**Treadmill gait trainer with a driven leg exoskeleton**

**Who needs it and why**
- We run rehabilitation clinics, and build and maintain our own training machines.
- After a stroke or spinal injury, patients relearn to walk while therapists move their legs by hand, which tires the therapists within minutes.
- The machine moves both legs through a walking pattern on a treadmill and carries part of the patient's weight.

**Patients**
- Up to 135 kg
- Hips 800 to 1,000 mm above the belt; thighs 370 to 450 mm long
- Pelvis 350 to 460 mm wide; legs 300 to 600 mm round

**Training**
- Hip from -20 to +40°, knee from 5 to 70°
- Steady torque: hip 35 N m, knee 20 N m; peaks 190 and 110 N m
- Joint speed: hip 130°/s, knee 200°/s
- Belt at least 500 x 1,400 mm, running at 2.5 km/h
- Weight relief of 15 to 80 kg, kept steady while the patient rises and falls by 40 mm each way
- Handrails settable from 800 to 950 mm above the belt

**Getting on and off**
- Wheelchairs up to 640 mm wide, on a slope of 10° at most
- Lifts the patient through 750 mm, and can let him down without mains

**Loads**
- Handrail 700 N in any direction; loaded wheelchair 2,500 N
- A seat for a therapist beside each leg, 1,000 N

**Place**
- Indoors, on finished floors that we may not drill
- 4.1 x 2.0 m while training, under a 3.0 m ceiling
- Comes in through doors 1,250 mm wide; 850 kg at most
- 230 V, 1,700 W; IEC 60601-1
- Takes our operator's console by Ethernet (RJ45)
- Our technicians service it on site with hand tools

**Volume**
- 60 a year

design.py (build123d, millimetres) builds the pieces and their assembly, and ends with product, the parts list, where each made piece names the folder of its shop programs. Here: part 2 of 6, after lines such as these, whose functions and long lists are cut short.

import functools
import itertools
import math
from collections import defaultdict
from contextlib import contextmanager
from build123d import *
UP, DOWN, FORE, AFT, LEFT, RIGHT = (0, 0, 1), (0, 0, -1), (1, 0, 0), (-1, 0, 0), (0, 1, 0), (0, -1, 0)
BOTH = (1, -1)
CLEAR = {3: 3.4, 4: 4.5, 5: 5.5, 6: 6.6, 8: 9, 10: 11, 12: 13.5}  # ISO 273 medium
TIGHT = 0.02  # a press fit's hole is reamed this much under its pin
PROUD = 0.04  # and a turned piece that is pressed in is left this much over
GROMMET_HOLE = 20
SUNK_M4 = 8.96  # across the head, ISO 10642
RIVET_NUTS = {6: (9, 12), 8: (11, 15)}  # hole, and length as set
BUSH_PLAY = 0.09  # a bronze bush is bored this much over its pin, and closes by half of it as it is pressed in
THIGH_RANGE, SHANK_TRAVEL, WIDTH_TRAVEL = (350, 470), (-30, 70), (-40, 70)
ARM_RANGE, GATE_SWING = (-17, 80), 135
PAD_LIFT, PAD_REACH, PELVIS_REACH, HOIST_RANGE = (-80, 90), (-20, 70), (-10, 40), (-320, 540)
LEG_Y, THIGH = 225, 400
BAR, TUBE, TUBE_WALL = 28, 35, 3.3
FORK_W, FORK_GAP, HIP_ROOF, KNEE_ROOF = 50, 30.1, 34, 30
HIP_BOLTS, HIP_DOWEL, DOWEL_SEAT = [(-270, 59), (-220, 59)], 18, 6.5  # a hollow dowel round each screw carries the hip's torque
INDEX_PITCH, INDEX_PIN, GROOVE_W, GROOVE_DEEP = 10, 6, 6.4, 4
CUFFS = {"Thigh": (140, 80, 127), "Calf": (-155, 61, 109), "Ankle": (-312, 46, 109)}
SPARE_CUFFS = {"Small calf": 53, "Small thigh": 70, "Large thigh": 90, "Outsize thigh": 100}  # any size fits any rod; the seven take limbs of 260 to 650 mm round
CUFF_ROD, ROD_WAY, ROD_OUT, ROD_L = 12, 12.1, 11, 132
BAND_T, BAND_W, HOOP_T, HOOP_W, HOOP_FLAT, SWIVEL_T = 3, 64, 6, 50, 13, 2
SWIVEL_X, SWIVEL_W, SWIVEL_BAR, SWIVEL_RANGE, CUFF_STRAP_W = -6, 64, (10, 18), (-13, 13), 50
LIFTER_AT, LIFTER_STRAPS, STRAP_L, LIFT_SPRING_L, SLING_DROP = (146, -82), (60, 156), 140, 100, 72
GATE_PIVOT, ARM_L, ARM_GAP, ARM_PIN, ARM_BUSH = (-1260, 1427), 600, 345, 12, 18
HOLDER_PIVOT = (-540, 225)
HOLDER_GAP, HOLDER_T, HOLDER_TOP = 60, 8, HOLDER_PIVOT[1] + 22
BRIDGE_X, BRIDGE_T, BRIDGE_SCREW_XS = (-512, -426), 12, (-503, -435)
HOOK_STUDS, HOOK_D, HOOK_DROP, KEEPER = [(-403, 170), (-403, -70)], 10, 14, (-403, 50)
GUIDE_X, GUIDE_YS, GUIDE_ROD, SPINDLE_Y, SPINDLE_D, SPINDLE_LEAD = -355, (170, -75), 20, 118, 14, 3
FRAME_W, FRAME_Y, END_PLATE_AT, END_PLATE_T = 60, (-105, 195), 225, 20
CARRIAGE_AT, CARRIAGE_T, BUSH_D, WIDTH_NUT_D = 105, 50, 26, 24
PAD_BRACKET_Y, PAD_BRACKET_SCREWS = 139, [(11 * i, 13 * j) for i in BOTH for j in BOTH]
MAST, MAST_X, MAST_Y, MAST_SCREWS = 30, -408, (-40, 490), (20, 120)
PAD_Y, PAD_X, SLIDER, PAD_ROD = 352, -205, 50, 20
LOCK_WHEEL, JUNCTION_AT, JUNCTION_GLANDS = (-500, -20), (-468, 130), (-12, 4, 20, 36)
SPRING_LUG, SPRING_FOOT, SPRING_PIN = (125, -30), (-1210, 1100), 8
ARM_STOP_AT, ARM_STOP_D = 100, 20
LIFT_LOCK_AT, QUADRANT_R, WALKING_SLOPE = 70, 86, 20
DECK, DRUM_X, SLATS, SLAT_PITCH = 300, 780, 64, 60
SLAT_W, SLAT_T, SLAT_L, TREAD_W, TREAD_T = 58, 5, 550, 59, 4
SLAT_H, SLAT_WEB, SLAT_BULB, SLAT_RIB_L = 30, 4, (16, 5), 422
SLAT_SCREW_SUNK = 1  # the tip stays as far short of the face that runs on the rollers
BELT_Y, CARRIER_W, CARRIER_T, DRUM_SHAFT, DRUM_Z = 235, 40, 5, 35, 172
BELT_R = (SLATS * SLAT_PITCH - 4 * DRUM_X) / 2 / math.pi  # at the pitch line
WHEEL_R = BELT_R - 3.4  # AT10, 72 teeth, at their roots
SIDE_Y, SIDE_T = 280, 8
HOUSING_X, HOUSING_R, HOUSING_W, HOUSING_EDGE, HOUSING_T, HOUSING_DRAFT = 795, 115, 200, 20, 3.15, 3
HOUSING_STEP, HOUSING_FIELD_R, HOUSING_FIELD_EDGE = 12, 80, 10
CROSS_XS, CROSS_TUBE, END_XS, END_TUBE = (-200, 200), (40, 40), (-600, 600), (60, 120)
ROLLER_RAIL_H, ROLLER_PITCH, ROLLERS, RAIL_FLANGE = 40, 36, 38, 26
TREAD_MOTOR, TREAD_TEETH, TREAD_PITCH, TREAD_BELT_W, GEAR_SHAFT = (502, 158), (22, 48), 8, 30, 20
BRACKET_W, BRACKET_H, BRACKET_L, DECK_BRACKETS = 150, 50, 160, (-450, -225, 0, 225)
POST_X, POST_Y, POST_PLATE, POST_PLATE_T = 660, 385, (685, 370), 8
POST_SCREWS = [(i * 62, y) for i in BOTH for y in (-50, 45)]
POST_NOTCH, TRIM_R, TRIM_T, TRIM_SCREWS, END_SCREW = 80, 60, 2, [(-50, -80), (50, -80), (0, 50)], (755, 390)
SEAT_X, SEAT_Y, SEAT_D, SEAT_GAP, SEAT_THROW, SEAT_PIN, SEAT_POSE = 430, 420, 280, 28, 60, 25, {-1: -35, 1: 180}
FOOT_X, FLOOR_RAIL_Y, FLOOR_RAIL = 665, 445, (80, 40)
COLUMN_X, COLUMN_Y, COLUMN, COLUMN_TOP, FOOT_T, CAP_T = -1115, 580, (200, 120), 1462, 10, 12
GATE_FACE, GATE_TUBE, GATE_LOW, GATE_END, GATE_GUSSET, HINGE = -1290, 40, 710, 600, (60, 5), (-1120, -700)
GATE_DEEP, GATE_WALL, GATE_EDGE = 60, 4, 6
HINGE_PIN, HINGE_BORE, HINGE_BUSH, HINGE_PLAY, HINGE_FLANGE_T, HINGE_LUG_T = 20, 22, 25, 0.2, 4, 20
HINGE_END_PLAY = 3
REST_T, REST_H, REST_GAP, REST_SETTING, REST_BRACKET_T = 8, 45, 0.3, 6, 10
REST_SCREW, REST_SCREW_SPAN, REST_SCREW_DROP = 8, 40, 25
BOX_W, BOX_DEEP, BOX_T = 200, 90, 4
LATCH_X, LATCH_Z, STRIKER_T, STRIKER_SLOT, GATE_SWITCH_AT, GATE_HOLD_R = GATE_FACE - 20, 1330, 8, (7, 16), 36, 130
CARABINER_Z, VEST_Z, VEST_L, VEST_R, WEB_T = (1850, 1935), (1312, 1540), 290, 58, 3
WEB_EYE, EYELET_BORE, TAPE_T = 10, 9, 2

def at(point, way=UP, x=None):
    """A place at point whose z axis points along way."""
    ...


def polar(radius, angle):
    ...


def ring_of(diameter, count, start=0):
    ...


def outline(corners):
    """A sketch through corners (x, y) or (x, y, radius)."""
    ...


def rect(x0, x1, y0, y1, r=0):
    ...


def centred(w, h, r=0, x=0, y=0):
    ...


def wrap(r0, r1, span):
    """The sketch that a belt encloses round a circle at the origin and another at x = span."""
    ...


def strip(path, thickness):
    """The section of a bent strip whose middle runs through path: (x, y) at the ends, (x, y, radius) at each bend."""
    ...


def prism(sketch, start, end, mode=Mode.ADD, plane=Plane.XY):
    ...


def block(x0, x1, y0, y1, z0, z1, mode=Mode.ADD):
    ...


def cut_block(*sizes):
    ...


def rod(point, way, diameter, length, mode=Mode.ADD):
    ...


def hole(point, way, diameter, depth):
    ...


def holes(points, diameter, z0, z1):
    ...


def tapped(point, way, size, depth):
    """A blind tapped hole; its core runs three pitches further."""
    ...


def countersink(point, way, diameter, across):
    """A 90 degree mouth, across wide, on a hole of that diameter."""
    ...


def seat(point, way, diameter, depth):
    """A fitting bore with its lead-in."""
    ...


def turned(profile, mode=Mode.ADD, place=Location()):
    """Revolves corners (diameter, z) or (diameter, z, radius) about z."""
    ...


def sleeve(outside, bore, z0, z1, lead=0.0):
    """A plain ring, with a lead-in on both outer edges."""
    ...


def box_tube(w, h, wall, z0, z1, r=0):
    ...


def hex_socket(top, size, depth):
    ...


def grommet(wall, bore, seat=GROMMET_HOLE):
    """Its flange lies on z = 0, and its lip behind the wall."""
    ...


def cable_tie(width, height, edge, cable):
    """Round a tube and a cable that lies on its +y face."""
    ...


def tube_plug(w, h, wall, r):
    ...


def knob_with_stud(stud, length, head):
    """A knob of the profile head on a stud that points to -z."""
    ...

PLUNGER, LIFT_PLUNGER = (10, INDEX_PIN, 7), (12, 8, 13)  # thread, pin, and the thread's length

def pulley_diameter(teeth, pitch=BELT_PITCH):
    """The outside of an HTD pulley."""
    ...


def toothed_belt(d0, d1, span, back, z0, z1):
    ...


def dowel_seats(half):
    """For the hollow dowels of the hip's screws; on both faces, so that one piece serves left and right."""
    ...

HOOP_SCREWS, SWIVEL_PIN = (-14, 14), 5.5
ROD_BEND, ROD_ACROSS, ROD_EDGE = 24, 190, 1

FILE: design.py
def make_cuff_rod():
    """From its corner, one leg runs forward and the other across behind the limb. Square, it can't turn in its clamps, and the limb's force cocks it fast in them."""
    with BuildPart() as part:
        with BuildLine() as path:
            FilletPolyline((ROD_L, 0), (0, 0), (0, ROD_ACROSS), radius=ROD_BEND)
        with BuildSketch(Plane.YZ.offset(ROD_L)):
            RectangleRounded(CUFF_ROD, CUFF_ROD, ROD_EDGE)
        sweep(path=path.line)
    return part.part


def cup_path(limb, out, tip):
    """Round the back of a limb, and so far out from it."""
    r, flat = limb + out, min(HOOP_FLAT, limb + BAND_T - 7 * HOOP_T)  # the rolls bend no tighter than seven thicknesses, which stretches the outside by 1/15
    return [(tip, r), (-r, r, r - flat), (-r, -r, r - flat), (tip, -r)]


def hoop_path(limb):
    return cup_path(limb, BAND_T + HOOP_T / 2, SWIVEL_X + 8)


def band_path(limb):
    return cup_path(limb, BAND_T / 2, SWIVEL_X + 10)


def cuff_strap_path(limb):
    """Round the front of a limb; each end goes out through a swivel plate, and back on to the strap."""
    rear, side, front, lap, slant = SWIVEL_BAR[0] - TAPE_T / 2, limb + BAND_T + TAPE_T / 2, limb + TAPE_T, TAPE_T + 0.2, 38
    bend, outer = front - rear - 5, side + HOOP_T + SWIVEL_T + TAPE_T
    shoulder = side - bend + (bend + lap) * math.tan(math.radians(45 - slant / 2))
    half = [(front + lap, 2), (front + lap, shoulder, bend + lap), (front + lap - (outer - shoulder) / math.tan(math.radians(slant)), outer, 5), (rear, outer, 1.5 * TAPE_T), (rear, side, 1.5 * TAPE_T), (front, side, bend)]
    return half + [(x, -y, *radius) for x, y, *radius in half[::-1]]


def make_swivel_screw():
    """Shoulder screw M4; its shoulder stands on z = 0, and its tip ends within the hoop."""
    top = SWIVEL_T + 2.4
    with BuildPart() as screw:
        add(knob_with_stud(4, HOOP_T, [(SWIVEL_PIN, 0), (SWIVEL_PIN, SWIVEL_T), (8.5, SWIVEL_T), (8.5, top, 1), (0, top)]))
        hex_socket(top, 2.5, 2)
    return screw.part


def cuff_hoop(limb):
    """Nothing stands proud of its inside: the swivels are screwed on from outside, and the clamp's screws are sunk."""
    inside = limb + BAND_T
    with BuildPart() as hoop:
        prism(strip(hoop_path(limb), HOOP_T), -HOOP_W / 2, HOOP_W / 2)
        for side in BOTH:
            hole((SWIVEL_X, side * inside, 0), (0, side, 0), 4, HOOP_T)
        for z in HOOP_SCREWS:
            hole((-inside, 0, z), AFT, CLEAR[4], HOOP_T)
            countersink((-inside, 0, z), AFT, CLEAR[4], SUNK_M4)
    return hoop.part


def cuff_band(limb):
    """Padded webbing that is bonded into the hoop. It has no opening, so that no metal meets the limb."""
    with BuildPart() as band:
        prism(strip(band_path(limb), BAND_T), -BAND_W / 2, BAND_W / 2)
    return band.part


def cuff_strap(limb):
    """Hook-and-loop webbing, 50 wide: it closes the cuff, and either end is pulled tight and pressed down."""
    with BuildPart() as strap:
        prism(strip(cuff_strap_path(limb), TAPE_T), -CUFF_STRAP_W / 2, CUFF_STRAP_W / 2)
    return strap.part


def make_thigh_hoop():
    return cuff_hoop(CUFFS["Thigh"][1])


def make_calf_hoop():
    return cuff_hoop(CUFFS["Calf"][1])


def make_ankle_hoop():
    return cuff_hoop(CUFFS["Ankle"][1])


def make_thigh_band():
    return cuff_band(CUFFS["Thigh"][1])


def make_calf_band():
    return cuff_band(CUFFS["Calf"][1])


def make_ankle_band():
    return cuff_band(CUFFS["Ankle"][1])


def make_thigh_strap():
    return cuff_strap(CUFFS["Thigh"][1])


def make_calf_strap():
    return cuff_strap(CUFFS["Calf"][1])


def make_ankle_strap():
    return cuff_strap(CUFFS["Ankle"][1])


def make_small_calf_hoop():
    return cuff_hoop(SPARE_CUFFS["Small calf"])


def make_small_calf_band():
    return cuff_band(SPARE_CUFFS["Small calf"])


def make_small_calf_strap():
    return cuff_strap(SPARE_CUFFS["Small calf"])


def make_small_thigh_hoop():
    return cuff_hoop(SPARE_CUFFS["Small thigh"])


def make_small_thigh_band():
    return cuff_band(SPARE_CUFFS["Small thigh"])


def make_small_thigh_strap():
    return cuff_strap(SPARE_CUFFS["Small thigh"])


def make_large_thigh_hoop():
    return cuff_hoop(SPARE_CUFFS["Large thigh"])


def make_large_thigh_band():
    return cuff_band(SPARE_CUFFS["Large thigh"])


def make_large_thigh_strap():
    return cuff_strap(SPARE_CUFFS["Large thigh"])


def make_outsize_thigh_hoop():
    return cuff_hoop(SPARE_CUFFS["Outsize thigh"])


def make_outsize_thigh_band():
    return cuff_band(SPARE_CUFFS["Outsize thigh"])


def make_outsize_thigh_strap():
    return cuff_strap(SPARE_CUFFS["Outsize thigh"])


def make_swivel_plate():
    (rear, front), half = shifted(SWIVEL_BAR, SWIVEL_X), CUFF_STRAP_W / 2 + 1
    with BuildPart() as plate:
        prism(outline([(-14, -14, 8), (6, -SWIVEL_W / 2, 6), (front, -SWIVEL_W / 2, 4), (front, SWIVEL_W / 2, 4), (6, SWIVEL_W / 2, 6), (-14, 14, 8)]), 0, SWIVEL_T)
        holes([(0, 0)], SWIVEL_PIN + 0.2, 0, SWIVEL_T)
        prism(rect(rear - 5, rear, -half, half, 1), 0, SWIVEL_T, Mode.SUBTRACT)
    return plate.part


LIFTER_T, LIFTER_BAR_T, LIFTER_SCREWS = 12, 8, (-8, 8)


def make_lifter_arm():
    x, y = LIFTER_AT
    with BuildPart() as arm:
        prism(outline([(TUBE / 2, y - 42), (x - 26, y - 42, 16), (x, y - 18, 4), (x, y + 15), (x - 22, y + 15, 4), (x - 42, y - 16, 10), (TUBE / 2, y - 16)]), -LIFTER_T / 2, LIFTER_T / 2)
        for dy in LIFTER_SCREWS:
            tapped((x, y + dy, 0), AFT, 6, 12)
    return arm.part


def make_lifter_bar():
    with BuildPart() as bar:
        prism(rect(-12, LIFTER_STRAPS[1] + 20, -10, 10, 4), 0, LIFTER_BAR_T)
        prism(centred(24, 32, 4), 0, LIFTER_BAR_T)
        holes([(0, y) for y in LIFTER_SCREWS], CLEAR[6], 0, LIFTER_BAR_T)
        holes([(x, 0) for x in LIFTER_STRAPS], 5, 0, LIFTER_BAR_T)
    return bar.part


LIFTER_FOLD, LIFTER_TAIL = (4 * WEB_T, -22), 108
LIFTER_PATH = [(WEB_T / 2, -STRAP_L - 11), (WEB_T / 2, LIFTER_FOLD[1], 1.5 * WEB_T), (WEB_T / 2 + LIFTER_FOLD[0], LIFTER_FOLD[1], 1.5 * WEB_T), (WEB_T / 2 + LIFTER_FOLD[0], LIFTER_FOLD[1] - LIFTER_TAIL)]


def make_lifter_strap():
    """Its tail sets the lift of the toes, over the whole travel of the shank."""
    with BuildPart() as strap:
        prism(strip(LIFTER_PATH, WEB_T), -10, 10)
        hole((0, -STRAP_L, 0), FORE, WEB_EYE, WEB_T)
    return strap.part


def make_lifter_buckle():
    """Ladder lock with an eye; the strap goes over its middle bar."""
    deep, crest = LIFTER_FOLD[0], LIFTER_FOLD[1] - WEB_T / 2
    with BuildPart() as buckle:
        prism(rect(-14, 10, -13.5, 13.5, 4), 0, WEB_T, plane=Plane.YZ)
        for side in BOTH:
            prism(rect(0, deep + 6, crest - 18, -9, 2), *sorted((side * 10.3, side * 13.5)))
        prism(rect(WEB_T, deep, crest - 8, crest, WEB_T), -13, 13)
        prism(rect(deep + WEB_T, deep + 6, crest - 18, crest - 12, 1), -13, 13)
        hole((0, 0, 0), FORE, CLEAR[5], WEB_T)
    return buckle.part


def make_eyelet():
    half = WEB_T / 2
    with BuildPart() as eyelet:
        turned([(EYELET_BORE, -half - 0.5), (16, -half - 0.5), (16, -half), (WEB_EYE, -half), (WEB_EYE, half), (16, half), (16, half + 0.5), (EYELET_BORE, half + 0.5)])
    return eyelet.part


def make_lifter_spring():
    """Close-wound tension spring, hanging from the origin; its eyes stand square to each other. The foot stretches it; drawn slack and as a ribbed body."""
    eye, coil, body = 9, 2.5, (20, LIFT_SPRING_L - 20)
    with BuildPart() as spring:
        ribs = [(19 if k % 2 else 17, -body[0] - k * coil / 2) for k in range(int((body[1] - body[0]) * 2 / coil) + 1)]
        turned([(0, -body[0]), *ribs, (0, -body[1])])
        with Locations(at((0, 0, -eye - 2), LEFT), at((0, 0, eye + 2 - LIFT_SPRING_L), FORE)):
            Torus(eye + 0.5, 0.8)
    return spring.part


def sling_path():
    half = (LIFTER_STRAPS[1] - LIFTER_STRAPS[0]) / 2
    return [(-half, 11), (-half, -SLING_DROP, 30), (half, -SLING_DROP, 30), (half, 11)]


def make_foot_sling():
    with BuildPart() as sling:
        prism(strip(sling_path(), WEB_T), -25, 25)
        hole((-100, 0, 0), FORE, WEB_EYE, 200)
    return sling.part


# ---------------------------------------------------------------- pelvis frame, back pad and holder

GUIDE_POINTS = [(GUIDE_X, y) for y in GUIDE_YS]
FRAME_X = (GUIDE_X - FRAME_W / 2, GUIDE_X + FRAME_W / 2)
STAY_FOOT, STAY_SCREWS = 12, [(LOCK_WHEEL[1] + 25 * i, 22.5 * j) for i in BOTH for j in BOTH]


def make_centre_column():
    half, rear = HOLDER_GAP / 2, MAST_X - MAST / 2
    with BuildPart() as column:
        prism(rect(rear, FRAME_X[1], *FRAME_Y, 6), -half, half)
        cut_block(rear - 1, MAST_X + MAST / 2, FRAME_Y[0] - 1, FRAME_Y[1] + 1, -MAST / 2 - 0.1, MAST / 2 + 0.1)
        prism(rect(GUIDE_X - 14, GUIDE_X + 20, -50, 95, 10), -half, half, Mode.SUBTRACT)
        for point in GUIDE_POINTS:
            seat((*point, half), DOWN, GUIDE_ROD - TIGHT, HOLDER_GAP)
        holes([(GUIDE_X, SPINDLE_Y)], SPINDLE_D + 2, -half, half)
        holes([*HOOK_STUDS, KEEPER], 8, -half, half)
        for y, z in STAY_SCREWS:
            tapped((rear, y, z), FORE, 6, 15)
        for y in MAST_SCREWS:
            tapped((MAST_X + MAST / 2, y, 0), FORE, 6, 13)
    return column.part


def make_guide_rod():
    with BuildPart() as guide:
        sleeve(GUIDE_ROD, 0, -END_PLATE_AT - END_PLATE_T, END_PLATE_AT + END_PLATE_T, 1)
    return guide.part


def make_end_plate():
    half = END_PLATE_T / 2
    with BuildPart() as plate:
        prism(rect(*FRAME_X, *FRAME_Y, 10), -half, half)
        for point in GUIDE_POINTS:
            seat((*point, half), DOWN, GUIDE_ROD + 0.02, END_PLATE_T)
        seat((GUIDE_X, SPINDLE_Y, half), DOWN, 10.03, END_PLATE_T)
        hole((GUIDE_X, FRAME_Y[0], 0), LEFT, 8, GUIDE_YS[1] - FRAME_Y[0])
        hole((GUIDE_X, FRAME_Y[1], 0), RIGHT, 8, FRAME_Y[1] - GUIDE_YS[0])
    return plate.part


def make_carriage():
    half, (rear, front), nose = CARRIAGE_T / 2, FRAME_X, HIP_BOLTS[1][0] + 18
    with BuildPart() as carriage:
        prism(outline([(rear, FRAME_Y[0] + 5, 10), (front, FRAME_Y[0] + 5, 10), (front, 10, 20), (nose, 40, 8), (nose, 78, 8), (front, 92, 12), (front, FRAME_Y[1], 10), (rear, FRAME_Y[1], 10)]), -half, half)
        prism(rect(rear + 12, front - 12, -48, 92, 10), -half, half, Mode.SUBTRACT)
        for point in GUIDE_POINTS:
            seat((*point, half), DOWN, BUSH_D - TIGHT, CARRIAGE_T)
        seat((GUIDE_X, SPINDLE_Y, half), DOWN, WIDTH_NUT_D - TIGHT, CARRIAGE_T)
        holes(HIP_BOLTS, CLEAR[10], -half, half)
        dowel_seats(half)
        for y, z in PAD_BRACKET_SCREWS:
            tapped((front, PAD_BRACKET_Y + y, z), AFT, 6, 14)
    return carriage.part


BUSH_L = CARRIAGE_T + CARRIAGE_AT + WIDTH_TRAVEL[0] - HOLDER_GAP / 2


def make_guide_bush():
    """Its long end stops the carriage on the centre column."""
    with BuildPart() as bush:
        sleeve(BUSH_D + PROUD, GUIDE_ROD + BUSH_PLAY, 0, BUSH_L, 0.6)
        hole((0, 0, BUSH_L), DOWN, GUIDE_ROD + 1, 14)
    return bush.part


WHEEL_AT = END_PLATE_AT + END_PLATE_T + 22


def make_width_spindle():
    """Tr 14 x 3, right-handed on one half and left-handed on the other."""
    collar, tip = END_PLATE_AT - 0.1, WHEEL_AT + 22
    with BuildPart() as spindle:
        turned([(0, -tip), (10, -tip), (10, -collar), (SPINDLE_D, -collar), (SPINDLE_D, collar), (10, collar), (10, tip), (0, tip)])
        cut_block(-6, 6, -6, -4, WHEEL_AT, tip)
        cut_block(-6, 6, -6, -4, -tip, -WHEEL_AT)
    return spindle.part


def make_width_nut():
    with BuildPart() as nut:
        sleeve(WIDTH_NUT_D + PROUD, SPINDLE_D + 0.1, -20, 20, 0.6)
    return nut.part


SPACER_T = LEG_Y - FORK_W / 2 - CARRIAGE_AT - CARRIAGE_T


def make_hip_spacer():
    with BuildPart() as spacer:
        prism(rect(HIP_BOLTS[0][0] - 18, HIP_BOLTS[1][0] + 18, 43, 75, 6), 0, SPACER_T)
        holes(HIP_BOLTS, HIP_DOWEL - 0.03, 0, SPACER_T)
    return spacer.part


def make_hip_dowel():
    with BuildPart() as dowel:
        sleeve(HIP_DOWEL, 10.5, 0.5 - DOWEL_SEAT, SPACER_T + DOWEL_SEAT - 0.5, 0.5)
    return dowel.part


# A bracket and its wing are drawn from the middle of the carriage's face: x forward, y outward
PAD_BRACKET_T, WING_T, PELVIS_PAD_T, PELVIS_H, PELVIS_PAD_L, WING_PAD_L = 8, 6, 10, 44, 150, 80
WING_X, WING_Y, WING_PIN, WING_PINS, WING_LEVER = 174, 68.5, 8, (202, 232), 217
WING_FACE = WING_Y + WING_T / 2
WING_PATH = [(WING_X, WING_Y - 95), (WING_X, WING_Y, 10.5), (WING_X + 170, WING_Y)]
PAD_BRACKET_PATH = [(PAD_BRACKET_T / 2, -24), (PAD_BRACKET_T / 2, WING_FACE + PAD_BRACKET_T / 2, 19), (284, WING_FACE + PAD_BRACKET_T / 2)]
PELVIS_PAD_X = WING_PATH[2][0] - 4 - PELVIS_PAD_L / 2
BELT_SCREWS, BELT_FRONT, BELT_BEND, BELT_TAIL = (6, -18), 172, 58, 32


def make_pelvis_bracket():
    """The wing's pins run in its slot; a lean of 300 N bends it with 175 MPa."""
    first, last = (x + reach for x, reach in zip(WING_PINS, PELVIS_REACH))
    with BuildPart() as bracket:
        prism(strip(PAD_BRACKET_PATH, PAD_BRACKET_T), -PELVIS_H / 2, PELVIS_H / 2)
        for z, y in PAD_BRACKET_SCREWS:
            hole((0, y, z), FORE, CLEAR[6], PAD_BRACKET_T)
        prism(rect(-WING_PIN / 2 - 0.2, WING_PIN / 2 + 0.2, first - WING_PIN / 2, last + WING_PIN / 2, WING_PIN / 2 + 0.2), WING_FACE, WING_FACE + PAD_BRACKET_T, Mode.SUBTRACT, Plane.ZX)
    return bracket.part


def make_pelvis_wing():
    """It cups the pelvis from the side and from behind, and is set so that the patient's hip lies on the robot's."""
    with BuildPart() as wing:
        prism(strip(WING_PATH, WING_T), -PELVIS_H / 2, PELVIS_H / 2)
        for x, d in [(WING_LEVER, 6), *[(x, WING_PIN - TIGHT) for x in WING_PINS], *[(x - FRAME_X[1], 6) for x in BELT_SCREWS]]:
            hole((x, WING_FACE, 0), RIGHT, d, WING_T)
    return wing.part


BELT_HALF = CARRIAGE_AT + CARRIAGE_T / 2 + WING_FACE + WEB_T / 2


def pelvis_belt_path(layer):
    """From a side pad across the front, and round the other hip; layer 1 lies on layer 0."""
    step = WEB_T + 0.5
    front, bend, far = BELT_FRONT + layer * step, BELT_BEND + layer * step, BELT_HALF + (step if layer else -step)
    return [(BELT_SCREWS[1] - 12, BELT_HALF), (front, BELT_HALF, bend), (front, -far, bend), (BELT_FRONT - BELT_BEND - BELT_TAIL, -far)]


def pelvis_belt(layer):
    """Two halves tie the patient to the side pads, and close with hook and loop. They lap by 540 mm, and still by 200 on the widest pelvis if it is 100 deeper.
    Drawn stiff and not stuck together."""
    with BuildPart() as belt:
        prism(strip(pelvis_belt_path(layer), WEB_T), -19, 19)
        for x in BELT_SCREWS:
            hole((x, 0, 0), LEFT, 6.2, 2 * BELT_HALF)
    return belt.part


def make_pelvis_belt():
    return pelvis_belt(0)


def make_pelvis_flap():
    return pelvis_belt(1)


def make_pelvis_pad():
    with BuildPart() as pad:
        prism(centred(PELVIS_PAD_L, PELVIS_H, 12), 0, PELVIS_PAD_T)
    return pad.part


def make_wing_pad():
    with BuildPart() as pad:
        prism(centred(WING_PAD_L, PELVIS_H, 12), 0, PELVIS_PAD_T)
    return pad.part


PAD_STOPS = [PAD_Y + end + side * (SLIDER / 2 + 3) for end, side in zip(PAD_LIFT, (-1, 1))]  # pins that stop the slider


def make_back_mast():
    with BuildPart() as mast:
        box_tube(MAST, MAST, 2.5, *MAST_Y, 5)
        for z in MAST_SCREWS:
            hole((-MAST / 2, 0, z), FORE, 11, 2.5)  # the screw's head bears on the far wall
            hole((MAST / 2, 0, z), AFT, CLEAR[6], 2.5)
        for z in PAD_STOPS:
            hole((MAST / 2, 0, z), AFT, 6 - TIGHT, MAST)
    return mast.part


def make_mast_plug():
    return tube_plug(MAST, MAST, 2.5, 5)


PAD_TUBE = (24, 150)


def make_pad_slider():
    half = SLIDER / 2
    with BuildPart() as slider:
        prism(rect(-half, half + 15, -half, half, 6), -half, half)
        prism(centred(MAST + 0.4, MAST + 0.4, 5.2), -half, half, Mode.SUBTRACT)
        seat((half + 15, 0, 0), AFT, 28 - TIGHT, half + 15 - PAD_TUBE[0])
        hole((0, -half, 0), LEFT, 6, half - MAST / 2)
    return slider.part


def make_pad_tube():
    with BuildPart() as tube:
        sleeve(28 + PROUD, PAD_ROD + 0.03, *PAD_TUBE, 0.6)
        sleeve(36, PAD_ROD + 0.03, PAD_TUBE[1] - 24, PAD_TUBE[1], 0.6)
        hole((0, -18, PAD_TUBE[1] - 12), LEFT, 6, 11)
    return tube.part


PAD_T = 26
PAD_ROD_END = PAD_X - PAD_T / 2 - MAST_X


def make_pad_rod():
    lock = PAD_TUBE[1] - 12
    with BuildPart() as part:
        rod((0, 0, PAD_TUBE[0] - PAD_REACH[0] + 1), UP, PAD_ROD, PAD_ROD_END - PAD_TUBE[0] + PAD_REACH[0] - 1)
        prism(rect(-GROOVE_W / 2, GROOVE_W / 2, lock - PAD_REACH[1] - 3, lock - PAD_REACH[0] + 3, 3.1), PAD_ROD / 2 - 3, PAD_ROD, Mode.SUBTRACT, Plane.XZ)
        tapped((0, 0, PAD_ROD_END), DOWN, 8, 17)
    return part.part


def make_back_pad():
    with BuildPart() as pad:
        prism(centred(120, 236, 22), 0, PAD_T)
        fillet(pad.edges().group_by(Axis.Z)[-1], 10)
        rod((0, 0, 0), DOWN, 8, 14)
    return pad.part


JUNCTION_SCREWS = [(JUNCTION_AT[0] + dx, JUNCTION_AT[1]) for dx in (-52, 30)]
BRIDGE_SCREWS = [(x, HOLDER_TOP - BRIDGE_T / 2) for x in BRIDGE_SCREW_XS]


def holder_pivots():
    x, y = HOLDER_PIVOT
    return [(x, y), (x, y - ARM_GAP)]


def make_holder_plate():
    """The pelvis frame hangs by its studs in the two hooks, and a screw keeps it there. It is taken off only while parked, with the lift locked and the gas spring right out."""
    (x, low), front, half = holder_pivots()[1], FRAME_X[0] - 3, HOOK_D / 2 + 0.2
    with BuildPart() as plate:
        prism(outline([(x - 24, HOLDER_TOP, 12), (x - 24, low - 26, 22), (x + 40, low - 26, 20), (front, low + 20, 20), (front, HOLDER_TOP, 4)]), 0, HOLDER_T)
        holes(holder_pivots(), ARM_PIN - TIGHT, 0, HOLDER_T)
        for sx, sy in HOOK_STUDS:
            mouth = sy + HOOK_DROP
            prism(outline([(sx - half, sy - HOOK_D / 2, half), (sx + half, sy - HOOK_D / 2, half), (sx + half, mouth - half - 0.3, 2), (front + 1, mouth - half - 0.3), (front + 1, mouth + half + 0.3), (sx - half, mouth + half + 0.3, 4)]), 0, HOLDER_T, Mode.SUBTRACT)
        holes([LOCK_WHEEL], CLEAR[10], 0, HOLDER_T)
        holes([KEEPER], CLEAR[8], 0, HOLDER_T)
        holes(JUNCTION_SCREWS, 4, 0, HOLDER_T)
        holes(BRIDGE_SCREWS, CLEAR[4], 0, HOLDER_T)
    return plate.part


def make_holder_bridge():
    """It closes the top of the holder, and keeps its plates apart while the frame is off."""
    half = HOLDER_GAP / 2
    with BuildPart() as bridge:
        block(*BRIDGE_X, HOLDER_TOP - BRIDGE_T, HOLDER_TOP, -half, half)
        for (x, y), side in itertools.product(BRIDGE_SCREWS, BOTH):
            tapped((x, y, side * half), (0, 0, -side), 4, 10)
    return bridge.part


def make_holder_stay():
    """Screwed to the centre column; the lock wheels draw the holder's plates against it, and so lock the frame in its hooks."""
    (x, y), root, half = LOCK_WHEEL, MAST_X - MAST / 2, HOLDER_GAP / 2
    side = [(root, 33), (root - STAY_FOOT, 33), (root - STAY_FOOT, 12, 6.5), (x - 12, 12, 12)]
    with BuildPart() as stay:
        prism(outline([(u, y + way * v, *radius) for way in BOTH for u, v, *radius in side[::way]]), -half, half)
        for way in BOTH:
            tapped((x, y, way * half), (0, 0, -way), 10, 16)
        for point in STAY_SCREWS:
            hole((root, *point), AFT, CLEAR[6], STAY_FOOT)
    return stay.part


def make_hook_stud():
    """Shoulder screw ISO 7379, 10 x 10 with M8; its shoulder stands on z = 0."""
    with BuildPart() as stud:
        turned([(0, -13), (7, -13), (8, -12.5), (8, 0), (HOOK_D, 0), (HOOK_D, 10), (16, 10), (16, 17, 1), (0, 17)])
        hex_socket(17, 5, 4)
    return stud.part

def make_junction_box():
    """Enclosure with the sockets of both legs; it is screwed on through two wells."""
    with BuildPart() as box:
        prism(centred(110, 92, 6, -11), 0, 22)
        fillet(box.edges().group_by(Axis.Z)[-1], 3)
        prism(centred(68, 70, 3, -11), 21.4, 22, Mode.SUBTRACT)
        wells = [(x - JUNCTION_AT[0], 0) for x, _ in JUNCTION_SCREWS]
        holes(wells, CLEAR[4], 0, 4)
        holes(wells, 8.5, 4, 22)
        for x in JUNCTION_GLANDS:
            rod((x, 46, 11), LEFT, 12, 16)
        rod((-66, 0, 11), AFT, 16, 30)
    return box.part


# ---------------------------------------------------------------- parallelogram and gate

ARM_TUBE, LOWER_BAR_T, LOWER_BAR_AT, HANDLE_FEET, LOOM_TIES = 30, 15, 39, (165, 375), (230, 400)
LOWER_BAR_R, LOWER_PIVOT = 18, Vector(GATE_PIVOT) - Vector(0, ARM_GAP)
ARM_STOP = LOWER_PIVOT + Vector(ARM_STOP_AT, -LOWER_BAR_R - ARM_STOP_D / 2).rotate(Axis.Z, ARM_RANGE[0])


def make_upper_arm():
    half = ARM_TUBE / 2
    with BuildPart() as arm:
        prism(centred(ARM_TUBE, ARM_TUBE, 4), -18, ARM_L + 18, plane=Plane.YZ)
        prism(centred(ARM_TUBE - 6, ARM_TUBE - 6, 1), -18, ARM_L + 18, Mode.SUBTRACT, Plane.YZ)
        holes([(0, 0), (ARM_L, 0)], ARM_BUSH - TIGHT, -half, half)
        for x in HANDLE_FEET:
            hole((x, half, 0), RIGHT, RIVET_NUTS[6][0], 3)
    return arm.part


def make_lower_arm():
    with BuildPart() as arm:
        prism(centred(ARM_L + 2 * LOWER_BAR_R, 2 * LOWER_BAR_R, LOWER_BAR_R, ARM_L / 2), 0, LOWER_BAR_T)
        holes([(0, 0), (ARM_L, 0)], ARM_BUSH - TIGHT, 0, LOWER_BAR_T)
        holes([(LIFT_LOCK_AT, 0)], LIFT_PLUNGER[0], 0, LOWER_BAR_T)  # the left one takes the lift's lock
    return arm.part


def make_arm_tie():
    with BuildPart() as tie:
        box_tube(40, 25, 2, -LOWER_BAR_AT, LOWER_BAR_AT, 4)
    return tie.part


def arm_bush(length, stock=0.0):
    with BuildPart() as bush:
        sleeve(ARM_BUSH + PROUD, ARM_PIN + BUSH_PLAY - 2 * stock, -length / 2, length / 2, 0.5)
    return bush.part


def make_long_bush(stock=0.0):
    return arm_bush(HOLDER_GAP - 0.4, stock)


def make_short_bush():
    return arm_bush(LOWER_BAR_T + 0.8)


def make_arm_handle():
    a, b = HANDLE_FEET
    with BuildPart() as handle:
        prism(outline([(a - 14, 0), (a + 14, 0), (a + 10, 40, 4), (b - 10, 40, 4), (b - 14, 0), (b + 14, 0), (b + 8, 50, 8), (a - 8, 50, 8)]), -11, 11)
        for x in HANDLE_FEET:
            hole((x, 0, 0), LEFT, CLEAR[6], 8)
            hole((x, 8, 0), LEFT, 11, 50)
    return handle.part


def lug(reach, radius, root, pin, thickness):
    """A lug that stands on x = -reach, with its hole at the origin."""
    with BuildPart() as part:
        prism(outline([(-reach, -root), (radius, -radius, 0.9 * radius), (radius, radius, 0.9 * radius), (-reach, root)]), 0, thickness)
        holes([(0, 0)], pin - TIGHT, 0, thickness)
    return part.part


GATE_X = GATE_FACE - GATE_DEEP / 2


def make_gate_lug():
    return lug(GATE_PIVOT[0] - GATE_FACE, 15, 15, ARM_PIN, HOLDER_T)


def make_lock_quadrant():
    """The lower arm's left lug. In walking the lock's sprung pin runs free in its slot, whose end keeps the arms from rising further.
    Pulled past that, the pin drops by itself into the hole, and holds the parked orthosis without the gas spring."""
    root, way, (low, parked) = GATE_FACE - GATE_PIVOT[0], LIFT_PLUNGER[1] + 0.5, ARM_RANGE
    with BuildPart() as quadrant:
        prism(outline([(root, -15), tuple(polar(2 * QUADRANT_R, low - 12))[:2], (2 * QUADRANT_R, 2 * QUADRANT_R), (root, 2 * QUADRANT_R)]), 0, HOLDER_T)
        rod((0, 0, 0), UP, 2 * QUADRANT_R, HOLDER_T, Mode.INTERSECT)
        with BuildSketch():
            SlotArc(Edge.make_circle(LIFT_LOCK_AT, start_angle=low - 1, end_angle=WALKING_SLOPE), way + 0.5)
        extrude(amount=HOLDER_T, mode=Mode.SUBTRACT)
        holes([tuple(polar(LIFT_LOCK_AT, parked))[:2]], way, 0, HOLDER_T)
        holes([(0, 0)], ARM_PIN - TIGHT, 0, HOLDER_T)
    return quadrant.part


def make_spring_lug():
    return lug(-SPRING_LUG[1] - ARM_TUBE / 2, 10, 20, SPRING_PIN, 5)


def make_spring_bracket():
    """A rib of the gate's box. It carries the gas spring, and the pin on which the lower arm lands: 135 kg on the orthosis bend that arm with 140 MPa."""
    (x, y), low, top, neck = SPRING_FOOT, GATE_LOW - 10, GATE_PIVOT[1] - 40, GATE_FACE + 22
    with BuildPart() as bracket:
        prism(outline([(GATE_FACE, low), (neck, low, 8), (GATE_FACE + 55, ARM_STOP.Y - 110, 60), (ARM_STOP.X + 26, ARM_STOP.Y - 14, 22), (ARM_STOP.X + 18, ARM_STOP.Y + 26, 22), (x + 12, y + 13, 14), (neck, y + 13, 12), (neck, top, 12), (GATE_FACE, top)]), 0, 5)
        holes([SPRING_FOOT], SPRING_PIN - TIGHT, 0, 5)
        holes([tuple(ARM_STOP)[:2]], ARM_STOP_D - TIGHT, 0, 5)
        holes([tuple(LOWER_PIVOT)[:2]], ARM_PIN + 0.4, 0, 5)
    return bracket.part


def spring_head(slope):
    return Vector(GATE_PIVOT) + Vector(SPRING_LUG).rotate(Axis.Z, slope)


GAS_SHORT, GAS_LONG = ((spring_head(a) - Vector(SPRING_FOOT)).length for a in ARM_RANGE)
GAS_FLOOR, GAS_PISTON, GAS_EYE_W, GAS_SPARE = 22, 10, 11.6, 3  # it never bottoms


def gas_eye():
    rod((0, -GAS_EYE_W / 2, 0), LEFT, 18, GAS_EYE_W)
    hole((0, -GAS_EYE_W / 2, 0), LEFT, SPRING_PIN + 0.06, GAS_EYE_W)


def make_gas_spring():
    top = GAS_FLOOR + GAS_SPARE + GAS_LONG - GAS_SHORT + GAS_PISTON
    with BuildPart() as body:
        turned([(0, 6), (10, 6), (10, 18), (28, 18, 3), (28, top + 10, 3), (14.1, top + 10), (14.1, top), (24, top), (24, GAS_FLOOR), (0, GAS_FLOOR)])
        gas_eye()
    return body.part


def make_gas_spring_rod():
    end = GAS_SHORT - GAS_FLOOR - GAS_SPARE
    with BuildPart() as part:
        turned([(0, 6), (10, 6), (10, 18), (14, 18), (14, end - GAS_PISTON), (23.9, end - GAS_PISTON), (23.9, end), (0, end)])
        gas_eye()
    return part.part


GATE_CLEAR, TRUNK_TIES = GATE_PIVOT[1] - GATE_LOW - GATE_TUBE, (-520, -260)


def gate_tube(z0, z1, deep=GATE_DEEP):
    box_tube(deep, GATE_TUBE, GATE_WALL, z0, z1, GATE_EDGE)


def make_gate_bar():
    """135 kg on the orthosis twist the gate with 2000 Nm: 90 MPa in its bars, 60 in its uprights and 100 in its hinge arms."""
    with BuildPart() as bar:
        gate_tube(HINGE[1] - GATE_TUBE / 2, GATE_END)
    return bar.part


def make_gate_plug():
    return tube_plug(GATE_DEEP, GATE_TUBE, GATE_WALL, GATE_EDGE)


def make_arm_plug():
    return tube_plug(GATE_TUBE, GATE_TUBE, GATE_WALL, GATE_EDGE)


def make_gate_gusset():
    leg, thickness = GATE_GUSSET
    with BuildPart() as gusset:
        prism(outline([(0, 8), (8, 0), (leg, 0), (leg, 6), (6, leg), (0, leg)]), -thickness / 2, thickness / 2)
    return gusset.part


def make_trunk_tie():
    return cable_tie(GATE_DEEP, GATE_TUBE, GATE_EDGE, 13)


def make_loom_tie():
    return cable_tie(ARM_TUBE, ARM_TUBE, 4, 17)


def make_gate_upright():
    with BuildPart() as upright:
        gate_tube(0, GATE_CLEAR)
    return upright.part


def make_gate_striker():
    """A sprung pin rides up its ramp of 15 degrees, and drops into a slot that is long enough for the gate's sag."""
    with BuildPart() as striker:
        prism(outline([(-12, 0), (35, 0), (35, 0.8), (8, STRIKER_T), (-12, STRIKER_T)]), -15, 15, plane=Plane.XZ)
        prism(centred(*STRIKER_SLOT, STRIKER_SLOT[0] / 2), 0, STRIKER_T, Mode.SUBTRACT)
    return striker.part


HINGE_ARM_END = 24


def make_hinge_arm():
    """Both arms are reamed in line once the gate is welded, and so are both lugs on their column."""
    with BuildPart() as arm:
        gate_tube(GATE_FACE - HINGE[0], HINGE_ARM_END, GATE_TUBE)
        hole((-GATE_TUBE / 2, 0, 0), FORE, HINGE_BUSH - TIGHT, GATE_TUBE)
    return arm.part


def make_hinge_bush():
    bore, outside = HINGE_BORE + BUSH_PLAY, HINGE_BUSH + PROUD
    with BuildPart() as bush:
        turned([(bore, -HINGE_FLANGE_T), (32, -HINGE_FLANGE_T), (32, 0), (outside, 0), (outside, GATE_TUBE - 0.6), (outside - 1.2, GATE_TUBE), (bore, GATE_TUBE)])
    return bush.part


def make_hinge_pin():
    """Its end is pressed into the lug as far as its shoulder; its journal leaves the bush 0.2 mm of play, and 0.3 degrees of tilt.
    Its head stands clear of the arm, whichever of the two welded lugs carries the gate."""
    head, journal, tip = GATE_TUBE + HINGE_END_PLAY, HINGE_BORE - HINGE_PLAY, -HINGE_FLANGE_T - HINGE_LUG_T
    with BuildPart() as pin:
        turned([(0, tip), (HINGE_PIN - 2, tip), (HINGE_PIN + PROUD, tip + 1), (HINGE_PIN + PROUD, -HINGE_FLANGE_T), (journal, -HINGE_FLANGE_T), (journal, head), (28, head), (28, head + 4), (26, head + 5), (0, head + 5)])
    return pin.part


STOP_PIN = 16
OPEN_GATE = Rot(0, 0, GATE_SWING + 180)  # x along the hinge arms of the open gate
HINGE_STOP, LUG_EDGE = tuple((OPEN_GATE * Pos(72, (GATE_TUBE + STOP_PIN) / 2)).position)[:2], 95


def make_hinge_lug():
    root, faces = -COLUMN_Y - COLUMN[1] / 2 - HINGE[1], (-HINGE_FLANGE_T - HINGE_LUG_T, -HINGE_FLANGE_T)
    edge = [(*tuple((OPEN_GATE * Pos(LUG_EDGE, y)).position)[:2], 8) for y in (-22, 48)]
    with BuildPart() as part:
        prism(outline([(-50, root), (-30, -24, 20), *edge, (90, root)]), *faces)
        holes([(0, 0)], HINGE_PIN - TIGHT, *faces)
        holes([HINGE_STOP], STOP_PIN - TIGHT, *faces)
    return part.part


def make_catch_tab():
    """It carries the pin that holds the gate open."""
    with BuildPart() as tab:
        prism(outline([(LUG_EDGE, -14), (GATE_HOLD_R + 14, -14, 12), (GATE_HOLD_R + 14, 14, 12), (LUG_EDGE, 14)]), 0, 8)
        holes([(GATE_HOLD_R, 0)], 10, 0, 8)
    return tab.part


COLUMN_REAR, LATCH_Y = COLUMN_X - COLUMN[0] / 2, GATE_END + STRIKER_T + 2


def make_latch_plate():
    with BuildPart() as plate:
        prism(outline([(COLUMN_REAR - LATCH_X, -30), (COLUMN_REAR - LATCH_X, GATE_SWITCH_AT + 24), (-20, GATE_SWITCH_AT + 16, 12), (-20, -20, 12)]), 0, 8)
        holes([(0, 0)], 10, 0, 8)
        holes([(0, GATE_SWITCH_AT)], 12, 0, 8)
    return plate.part


def barrel_sensor(length):
    """Barrel M12, whose collar bears on z = 0."""
    with BuildPart() as sensor:
        turned([(0, -length), (12, -length), (12, 0), (19, 0), (19, 4), (11, 4), (11, 20), (0, 20)])
    return sensor.part


def make_gate_switch():
    """It sees the gate over the last 25 mm of its swing, where the striker holds the latch's pin back until it drops into its slot."""
    return barrel_sensor(16)


REST_TOP, REST_HEEL = GATE_LOW - GATE_TUBE / 2 - REST_GAP, GATE_FACE - GATE_DEEP - 5
REST_SCREWS = [(GATE_X + side * REST_SCREW_SPAN / 2, REST_TOP - REST_SCREW_DROP) for side in BOTH]


def make_gate_rest():
    """The gate's lower bar rides up on it as it shuts, and the free end sags no more. Its slots let it be set to the hung gate with a feeler."""
    top, foot, heel, toe = REST_TOP, REST_TOP - REST_H, REST_HEEL, GATE_FACE + 5
    with BuildPart() as rest:
        prism(outline([(toe, foot, 5), (toe, top, 3), (heel, top, 20), (heel - 40, top - 9, 3), (heel - 40, top - 18, 3), (heel, foot, 10)]), 0, REST_T)
        with BuildSketch(), Locations(*REST_SCREWS):
            SlotCenterToCenter(2 * REST_SETTING, CLEAR[REST_SCREW], rotation=90)
        extrude(amount=REST_T, mode=Mode.SUBTRACT)
    return rest.part


def make_rest_bracket():
    """It carries the gate's rest, and stays under the gate at the lowest setting."""
    top = REST_TOP - REST_SETTING - 4
    with BuildPart() as bracket:
        prism(outline([(COLUMN_REAR, top - 55), (COLUMN_REAR, top), (REST_HEEL, top, 8), (REST_HEEL, top - 30, 8)]), -REST_BRACKET_T, 0)
        holes(REST_SCREWS, REST_SCREW, -REST_BRACKET_T, 0)
    return bracket.part


def make_gate_stop():
    with BuildPart() as stop:
        rod((0, 0, 0), UP, 20, COLUMN_REAR - GATE_FACE)
    return stop.part


BOX_PATH = [(-BOX_DEEP, (BOX_T - BOX_W) / 2), (-BOX_T / 2, (BOX_T - BOX_W) / 2, 1.5 * BOX_T), (-BOX_T / 2, (BOX_W - BOX_T) / 2, 1.5 * BOX_T), (-BOX_DEEP, (BOX_W - BOX_T) / 2)]
LID_PATH = [(25 - BOX_DEEP, -BOX_W / 2 - 0.75), (-BOX_DEEP - 3, -BOX_W / 2 - 0.75, 2.25), (-BOX_DEEP - 3, BOX_W / 2 + 0.75, 2.25), (25 - BOX_DEEP, BOX_W / 2 + 0.75)]
LID_SCREWS = [(14 - BOX_DEEP, z) for z in (60, GATE_CLEAR - 60)]
AMPLIFIER, AMPLIFIER_ZS, COMPUTER, COMPUTER_Z = (125, 78, 27), (110, 220, 440, 550), (125, 78, 45), 330
BOX_OUTLET, BOX_INLET, BOX_DATA, BOX_EARTH, BOX_END_T = (55, GATE_CLEAR - 45), (-45, 30), (-45, 62), (40, 35), 3


def module_screws(size):
    return [(side * (size[0] / 2 + 7), 0) for side in BOTH]


def make_gate_box():
    with BuildPart() as box:
        prism(strip(BOX_PATH, BOX_T), 0, GATE_CLEAR)
        for x, z in LID_SCREWS:
            hole((x, -BOX_W / 2, z), LEFT, 4, BOX_W)
        for z in (*AMPLIFIER_ZS, COMPUTER_Z):
            for y, _ in module_screws(AMPLIFIER):
                hole((0, y, z), AFT, 4, BOX_T)
        hole((0, *BOX_OUTLET), AFT, GROMMET_HOLE, BOX_T)
        hole((0, *BOX_EARTH), AFT, 4, BOX_T)
        for x, z in (BOX_INLET, BOX_DATA):
            hole((x, -BOX_W / 2, z), LEFT, GROMMET_HOLE, BOX_T)
    return box.part


def make_box_end():
    """It closes the gate's box at the top and at the bottom."""
    half, rear = BOX_W / 2 - BOX_T, -BOX_DEEP - 2
    with BuildPart() as end:
        prism(outline([(rear, -half), (-BOX_T, -half, BOX_T + 1), (-BOX_T, half, BOX_T + 1), (rear, half)]), 0, BOX_END_T)
    return end.part


def make_gate_grommet():
    return grommet(BOX_T, 14)


def make_gate_lid():
    with BuildPart() as lid:
        prism(strip(LID_PATH, 1.5), 0, GATE_CLEAR)
        for x, z in LID_SCREWS:
            hole((x, -BOX_W, z), LEFT, CLEAR[4], 2 * BOX_W)
        for start, k in itertools.product((80, GATE_CLEAR - 150), range(6)):  # vents
            prism(centred(120, 5, 2.4, 0, start + 14 * k), -BOX_DEEP - 5, -BOX_DEEP, Mode.SUBTRACT, Plane.YZ)
    return lid.part


def module(size):
    """A boxed unit on a base plate with two screw holes."""
    w, h, deep = size
    with BuildPart() as unit:
        prism(centred(w + 28, h, 3), 0, 2)
        prism(centred(w, h, 2), 2, deep)
        holes(module_screws(size), CLEAR[4], 0, 2)
    return unit.part


def make_current_controller():
    return module(AMPLIFIER)


def make_control_computer():
    return module(COMPUTER)


# ---------------------------------------------------------------- treadmill, rails and ramp

RUN_TOP = DRUM_Z + WHEEL_R
CROSS_TOP = RUN_TOP - ROLLER_RAIL_H
HOUSING_Z, FOOT_BAR_T, POST_PLATE_Z = DECK - HOUSING_R, 8, DECK - HOUSING_T - POST_PLATE_T
FLANGE_BOLTS, FLANGE_BOLT, FLANGE_BOSS, FLANGE_T, FLANGE_RING = 95, 10, 68, 10, 46  # bearing unit UFL007
INVERTER, INVERTER_AT = (190, 110, 110), (-330, 175)
TREAD_MOTOR_PCD, BELT_TAKE_UP = 85, 6
DRUM_TAKE_UP, JACK_AT, JACK_T, JACK_OUT = (-8, 2), 40, 12, 15  # at 1.2 kN in each belt, the return run sags 17 of the 47 mm above the floor
MOTOR_GLAND_AT, DECK_LEADS_X, DECK_EARTH = (150, 150), -540, (-170, 130)


def tread_motor_screws():
    return [(TREAD_MOTOR[0] + x, TREAD_MOTOR[1] + y) for x, y in ring_of(TREAD_MOTOR_PCD, 4, 45)]


def make_side_plate():
    end, r, sole, slot = HOUSING_X + HOUSING_R - 2, HOUSING_R - 2, FLOOR_RAIL[1] + FOOT_BAR_T, CLEAR[FLANGE_BOLT]
    with BuildPart() as plate:
        prism(rect(-end, end, HOUSING_Z - r, HOUSING_Z + r, r), 0, SIDE_T)
        for side in BOTH:
            block(side * FOOT_X - 32, side * FOOT_X + 32, sole, HOUSING_Z, 0, SIDE_T)
            prism(centred(400, DRUM_SHAFT + 3, DRUM_SHAFT / 2 + 1.5, side * (DRUM_X + 177), DRUM_Z), 0, SIDE_T, Mode.SUBTRACT)  # the shaft goes in from the end
        for z in (DRUM_Z + k * FLANGE_BOLTS / 2 for k in BOTH):  # the rear drum slides to tension and track the slat belts
            holes([(DRUM_X, z)], FLANGE_BOLT, 0, SIDE_T)
            prism(centred(slot + DRUM_TAKE_UP[1] - DRUM_TAKE_UP[0], slot, slot / 2, sum(DRUM_TAKE_UP) / 2 - DRUM_X, z), 0, SIDE_T, Mode.SUBTRACT)
        for point, d in [(TREAD_MOTOR, 50.5), *[(point, CLEAR[8]) for point in tread_motor_screws()]]:  # the motor slides to tension its belt
            prism(centred(d + BELT_TAKE_UP, d, d / 2, *point), 0, SIDE_T, Mode.SUBTRACT)
        holes([(INVERTER_AT[0] + x, INVERTER_AT[1]) for x, _ in module_screws(INVERTER)] + [DECK_EARTH], 4, 0, SIDE_T)
        holes([MOTOR_GLAND_AT], GROMMET_HOLE, 0, SIDE_T)
    return plate.part


def make_plate_grommet():
    return grommet(SIDE_T, 14)


def cross_member(w, h):
    with BuildPart() as tube:
        box_tube(w, h, 3, -SIDE_Y, SIDE_Y, 5)
        for side in BOTH:
            hole((0, h / 2, side * (BELT_Y - RAIL_FLANGE)), RIGHT, RIVET_NUTS[6][0], 3)
    return tube.part


def make_cross_tube():
    return cross_member(*CROSS_TUBE)


def make_end_tube():
    return cross_member(*END_TUBE)


POST_PAD_T = 15


def make_post_pad():
    """It leads a post's moment down to the end tube: 500 N against the rail bend it with 100 MPa."""
    inner, outer, top, low = END_XS[1] - END_TUBE[0] / 2 - 5, POST_PLATE[0] + BRACKET_W / 2 + 5, POST_PLATE_Z, CROSS_TOP - END_TUBE[1]
    waist = top - BRACKET_H - 5
    with BuildPart() as pad:
        prism(outline([(inner, low, 6), (inner + 75, low, 6), (inner + 75, waist, 25), (outer, waist, 4), (outer, top), (inner, top, 4)]), 0, POST_PAD_T)
    return pad.part


def make_take_up_bar():
    """The nut of both screws of a rear bearing."""
    with BuildPart() as bar:
        prism(rect(-35, 13, -61, 61, 8), 0, FLANGE_T)
        prism(rect(-21, 30, -21, 21, 8), 0, FLANGE_T, Mode.SUBTRACT)
        holes([(0, k * FLANGE_BOLTS / 2) for k in BOTH], FLANGE_BOLT, 0, FLANGE_T)
    return bar.part


def make_jack_block():
    """Its bolt pushes a rear bearing back."""
    with BuildPart() as jack:
        prism(outline([(0, -15), (JACK_OUT + 11, -15, 6), (JACK_OUT + 11, 15, 6), (0, 15)]), 0, JACK_T)
        holes([(JACK_OUT, 0)], 8, 0, JACK_T)
    return jack.part


def make_foot_plate():
    with BuildPart() as foot:
        prism(rect(-45, 45, SIDE_Y - 2, FLOOR_RAIL_Y + FLOOR_RAIL[0] / 2, 6), 0, FOOT_BAR_T)
        holes([(22 * i, FLOOR_RAIL_Y) for i in BOTH], CLEAR[8], 0, FOOT_BAR_T)
    return foot.part


BRACKET_ROOT, DECK_SCREW_Y = SIDE_Y + SIDE_T, 350


def deck_bracket(points, diameter, depth, root=BRACKET_ROOT):
    """Its top carries the housing; points are its holes, with y from the middle of the treadmill."""
    with BuildPart() as bracket:
        prism(centred(BRACKET_H, BRACKET_W, 7, -BRACKET_H / 2), root, BRACKET_ROOT + BRACKET_L, plane=Plane.ZX)
        prism(centred(BRACKET_H - 10, BRACKET_W - 10, 2, -BRACKET_H / 2), root, BRACKET_ROOT + BRACKET_L, Mode.SUBTRACT, Plane.ZX)
        holes(points, diameter, -depth, 0)
    return bracket.part


def make_post_bracket():
    return deck_bracket([(x, POST_PLATE[1] + y) for x, y in POST_SCREWS], RIVET_NUTS[8][0], 5, BRACKET_ROOT + POST_PAD_T)


def make_deck_bracket():
    return deck_bracket([(0, DECK_SCREW_Y)], RIVET_NUTS[8][0], 5)


def make_seat_bracket():
    return deck_bracket([(0, SEAT_Y)], SEAT_PIN, BRACKET_H)


EDGE_STRIP, EDGE_STRIP_XS = (50, 32, 6), (-562.5, -337.5, -112.5, 112.5, 327.5, 552.5)


def make_edge_strip():
    """Between two brackets, it carries a wheelchair's wheel on the housing's inner edge: 850 N bend it with 45 MPa."""
    length, width, thickness = EDGE_STRIP
    with BuildPart() as part:
        block(-length / 2, length / 2, BRACKET_ROOT, BRACKET_ROOT + width, -thickness, 0)
    return part.part


def housing_body(wall=0.0):
    """The housing's body with the raised field on its side, drawn outward along z; with wall, the room inside it."""
    with BuildPart() as body:
        for radius, start, end, edge in ((HOUSING_R, 0, HOUSING_W - HOUSING_STEP, HOUSING_EDGE), (HOUSING_FIELD_R, HOUSING_W - 2 * HOUSING_STEP, HOUSING_W, HOUSING_FIELD_EDGE)):
            r = radius - wall / math.cos(math.radians(HOUSING_DRAFT))
            extrude(Pos(0, 0, start) * rect(-HOUSING_X - r, HOUSING_X + r, -r, r, r), end - start - wall, dir=UP, taper=HOUSING_DRAFT)
            fillet(body.edges().group_by(Axis.Z)[-1], edge - wall)
    return body.part


HOUSING_RIM = BRACKET_ROOT + 0.5
NOTCH_END = POST_Y - HOUSING_RIM + POST_NOTCH / 2


def trim_screws(end, side):
    return [(end * (POST_X + x), side * (POST_Y + y)) for x, y in TRIM_SCREWS]


def housing_place(side):
    """The housing leans by its draft, so that its top is level."""
    return at((0, side * HOUSING_RIM, DECK), (0, side, 0), (-side, 0, 0)) * Rot(-HOUSING_DRAFT, 0, 0) * Pos(0, -HOUSING_R, 0)


def housing(side):
    """Its notches go round the posts: with the seat lifted out and its screws undone, it slides off sideways while posts and rails stand."""
    ends = [(point, d) for end in BOTH for point, d in [((end * END_SCREW[0], END_SCREW[1]), 10), *[(point, 8) for point in trim_screws(end, 1)]]]  # wide, so that it can grow when warm
    with BuildPart() as part:
        add(housing_body())
        add(housing_body(HOUSING_T), mode=Mode.SUBTRACT)
        for end in BOTH:
            prism(centred(2 * NOTCH_END, POST_NOTCH, POST_NOTCH / 2, 0, end * POST_X), 0, HOUSING_R, Mode.SUBTRACT, Plane.ZX)
        for (x, y), d in [*ends, ((0, DECK_SCREW_Y), 10), ((SEAT_X, SEAT_Y), 27)]:
            spot = Plane(housing_place(side).inverse() * at((x, side * y, DECK), DOWN))
            hole(spot.origin - spot.z_dir, spot.z_dir, d, HOUSING_T + 2)
    return part.part


def make_right_housing():
    return housing(-1)


def make_left_housing():
    return housing(1)


def slat_spots():
    """Where each slat lies on the belts, seen from the side: its point and its outward way."""
    for k in range(SLATS):
        half, run = divmod((k + 0.5) * SLAT_PITCH, SLATS * SLAT_PITCH / 2)
        out = polar(1, 90 - math.degrees(max(run - 2 * DRUM_X, 0) / BELT_R))
        point = Vector(min(run, 2 * DRUM_X) - DRUM_X, 0) + out * (WHEEL_R + CARRIER_T)
        yield (point, out) if not half else (-point, -out)


def make_slat_belt():
    """Toothed belt with a nut in every sixth tooth; drawn as a plain band."""
    with BuildPart() as belt:
        for r, mode in ((WHEEL_R + CARRIER_T, Mode.ADD), (WHEEL_R, Mode.SUBTRACT)):
            prism(Pos(-DRUM_X, 0) * wrap(r, r, 2 * DRUM_X), -CARRIER_W / 2, CARRIER_W / 2, mode)
        with Locations(*[at(point - out * CARRIER_T / 2, out) for point, out in slat_spots()]):
            Cylinder(2, CARRIER_T + 2, mode=Mode.SUBTRACT)
    return belt.part


def slat_section():
    """A tee with a bulb, whose flange lies on y = 0: 2000 N in its middle bend it with 110 MPa."""
    (wide, high), low = SLAT_BULB, SLAT_T - SLAT_H
    half = [(wide / 2, low), (wide / 2, low + high), (SLAT_WEB / 2, low + high), (SLAT_WEB / 2, 0), (SLAT_W / 2, 0), (SLAT_W / 2, SLAT_T)]
    return half + [(-x, y) for x, y in half[::-1]]


def make_slat():
    """Its rib hangs between the belts, so that its tread lies close to them: round a drum the gaps open to less than 8 mm, and take no finger."""
    with BuildPart() as slat:
        prism(outline(slat_section()), -SLAT_L / 2, SLAT_L / 2)
        for side in BOTH:
            cut_block(-SLAT_W / 2, SLAT_W / 2, -SLAT_H, 0, *sorted((side * SLAT_RIB_L / 2, side * SLAT_L / 2)))
            hole((0, 0, side * BELT_Y), LEFT, CLEAR[4], SLAT_T)
            countersink((0, SLAT_T, side * BELT_Y), RIGHT, CLEAR[4], SUNK_M4 + 2 * SLAT_SCREW_SUNK)
    return slat.part


def make_slat_tread():
    with BuildPart() as tread:
        prism(centred(TREAD_W, SLAT_L, 2), 0, TREAD_T)
        holes([(0, side * BELT_Y) for side in BOTH], 6, 0, TREAD_T)  # a key reaches the slat's captive screws here
    return tread.part


DRUM_SHAFT_END, TREAD_BELT_Y, HUB_L, HUB_D = 362, 330, 14, 60
KEY, KEY_FROM, KEY_TO = (10, 8, 45), 12.5, 20.8  # DIN 6885 on a 35 mm shaft
TREAD_PULLEYS = [pulley_diameter(teeth, TREAD_PITCH) for teeth in TREAD_TEETH]


def make_drum_shaft():
    """The belts' pull of 2.4 kN on each wheel bends it with 36 MPa, and tilts the wheels by 0.15 degrees."""
    with BuildPart() as shaft:
        rod((0, 0, -DRUM_SHAFT_END), UP, DRUM_SHAFT, 2 * DRUM_SHAFT_END)
        cut_block(-DRUM_SHAFT, -KEY_FROM, -KEY[0] / 2, KEY[0] / 2, -DRUM_SHAFT_END, DRUM_SHAFT_END)
    return shaft.part


def make_key():
    width, height, length = KEY
    with BuildPart() as key:
        prism(centred(width, length, width / 2 - 0.1), -KEY_FROM - height, -KEY_FROM, plane=Plane.YZ)
    return key.part


def bored_wheel(outside, width, bore, hub):
    """A stock toothed wheel with a keyway, and set screws on its key and its shaft; its teeth are left off."""
    with BuildPart() as wheel:
        turned([(bore, -width / 2), (hub, -width / 2), (hub, -4), (outside - 16, -4), (outside - 16, -width / 2), (outside, -width / 2), (outside, width / 2), (outside - 16, width / 2), (outside - 16, 4), (hub, 4),
                (hub, width / 2 + HUB_L), (bore, width / 2 + HUB_L)])
        cut_block(-KEY_TO, 0, -KEY[0] / 2 - 0.03, KEY[0] / 2 + 0.03, -width / 2, width / 2 + HUB_L)
        for way in (AFT, LEFT):
            hole((0, 0, (width + HUB_L) / 2), way, 6, hub)
    return wheel.part


def make_belt_wheel():
    return bored_wheel(2 * WHEEL_R, CARRIER_W, DRUM_SHAFT + 0.02, HUB_D)


def make_drum_pulley():
    return bored_wheel(TREAD_PULLEYS[1], TREAD_BELT_W + 2, DRUM_SHAFT + 0.02, HUB_D)


def make_gear_pulley():
    half = TREAD_BELT_W / 2 + 1
    with BuildPart() as pulley:
        sleeve(TREAD_PULLEYS[0], GEAR_SHAFT + 0.02, -half, half)
        cut_block(-12.8, 0, -3.03, 3.03, -half, half)
        hole((0, 0, 0), FORE, 6, TREAD_PULLEYS[0])
    return pulley.part


TREAD_SPAN = Vector(DRUM_X, DRUM_Z) - Vector(TREAD_MOTOR)


def make_treadmill_belt():
    return toothed_belt(*TREAD_PULLEYS, TREAD_SPAN.length, 2.5, -TREAD_BELT_W / 2, TREAD_BELT_W / 2)
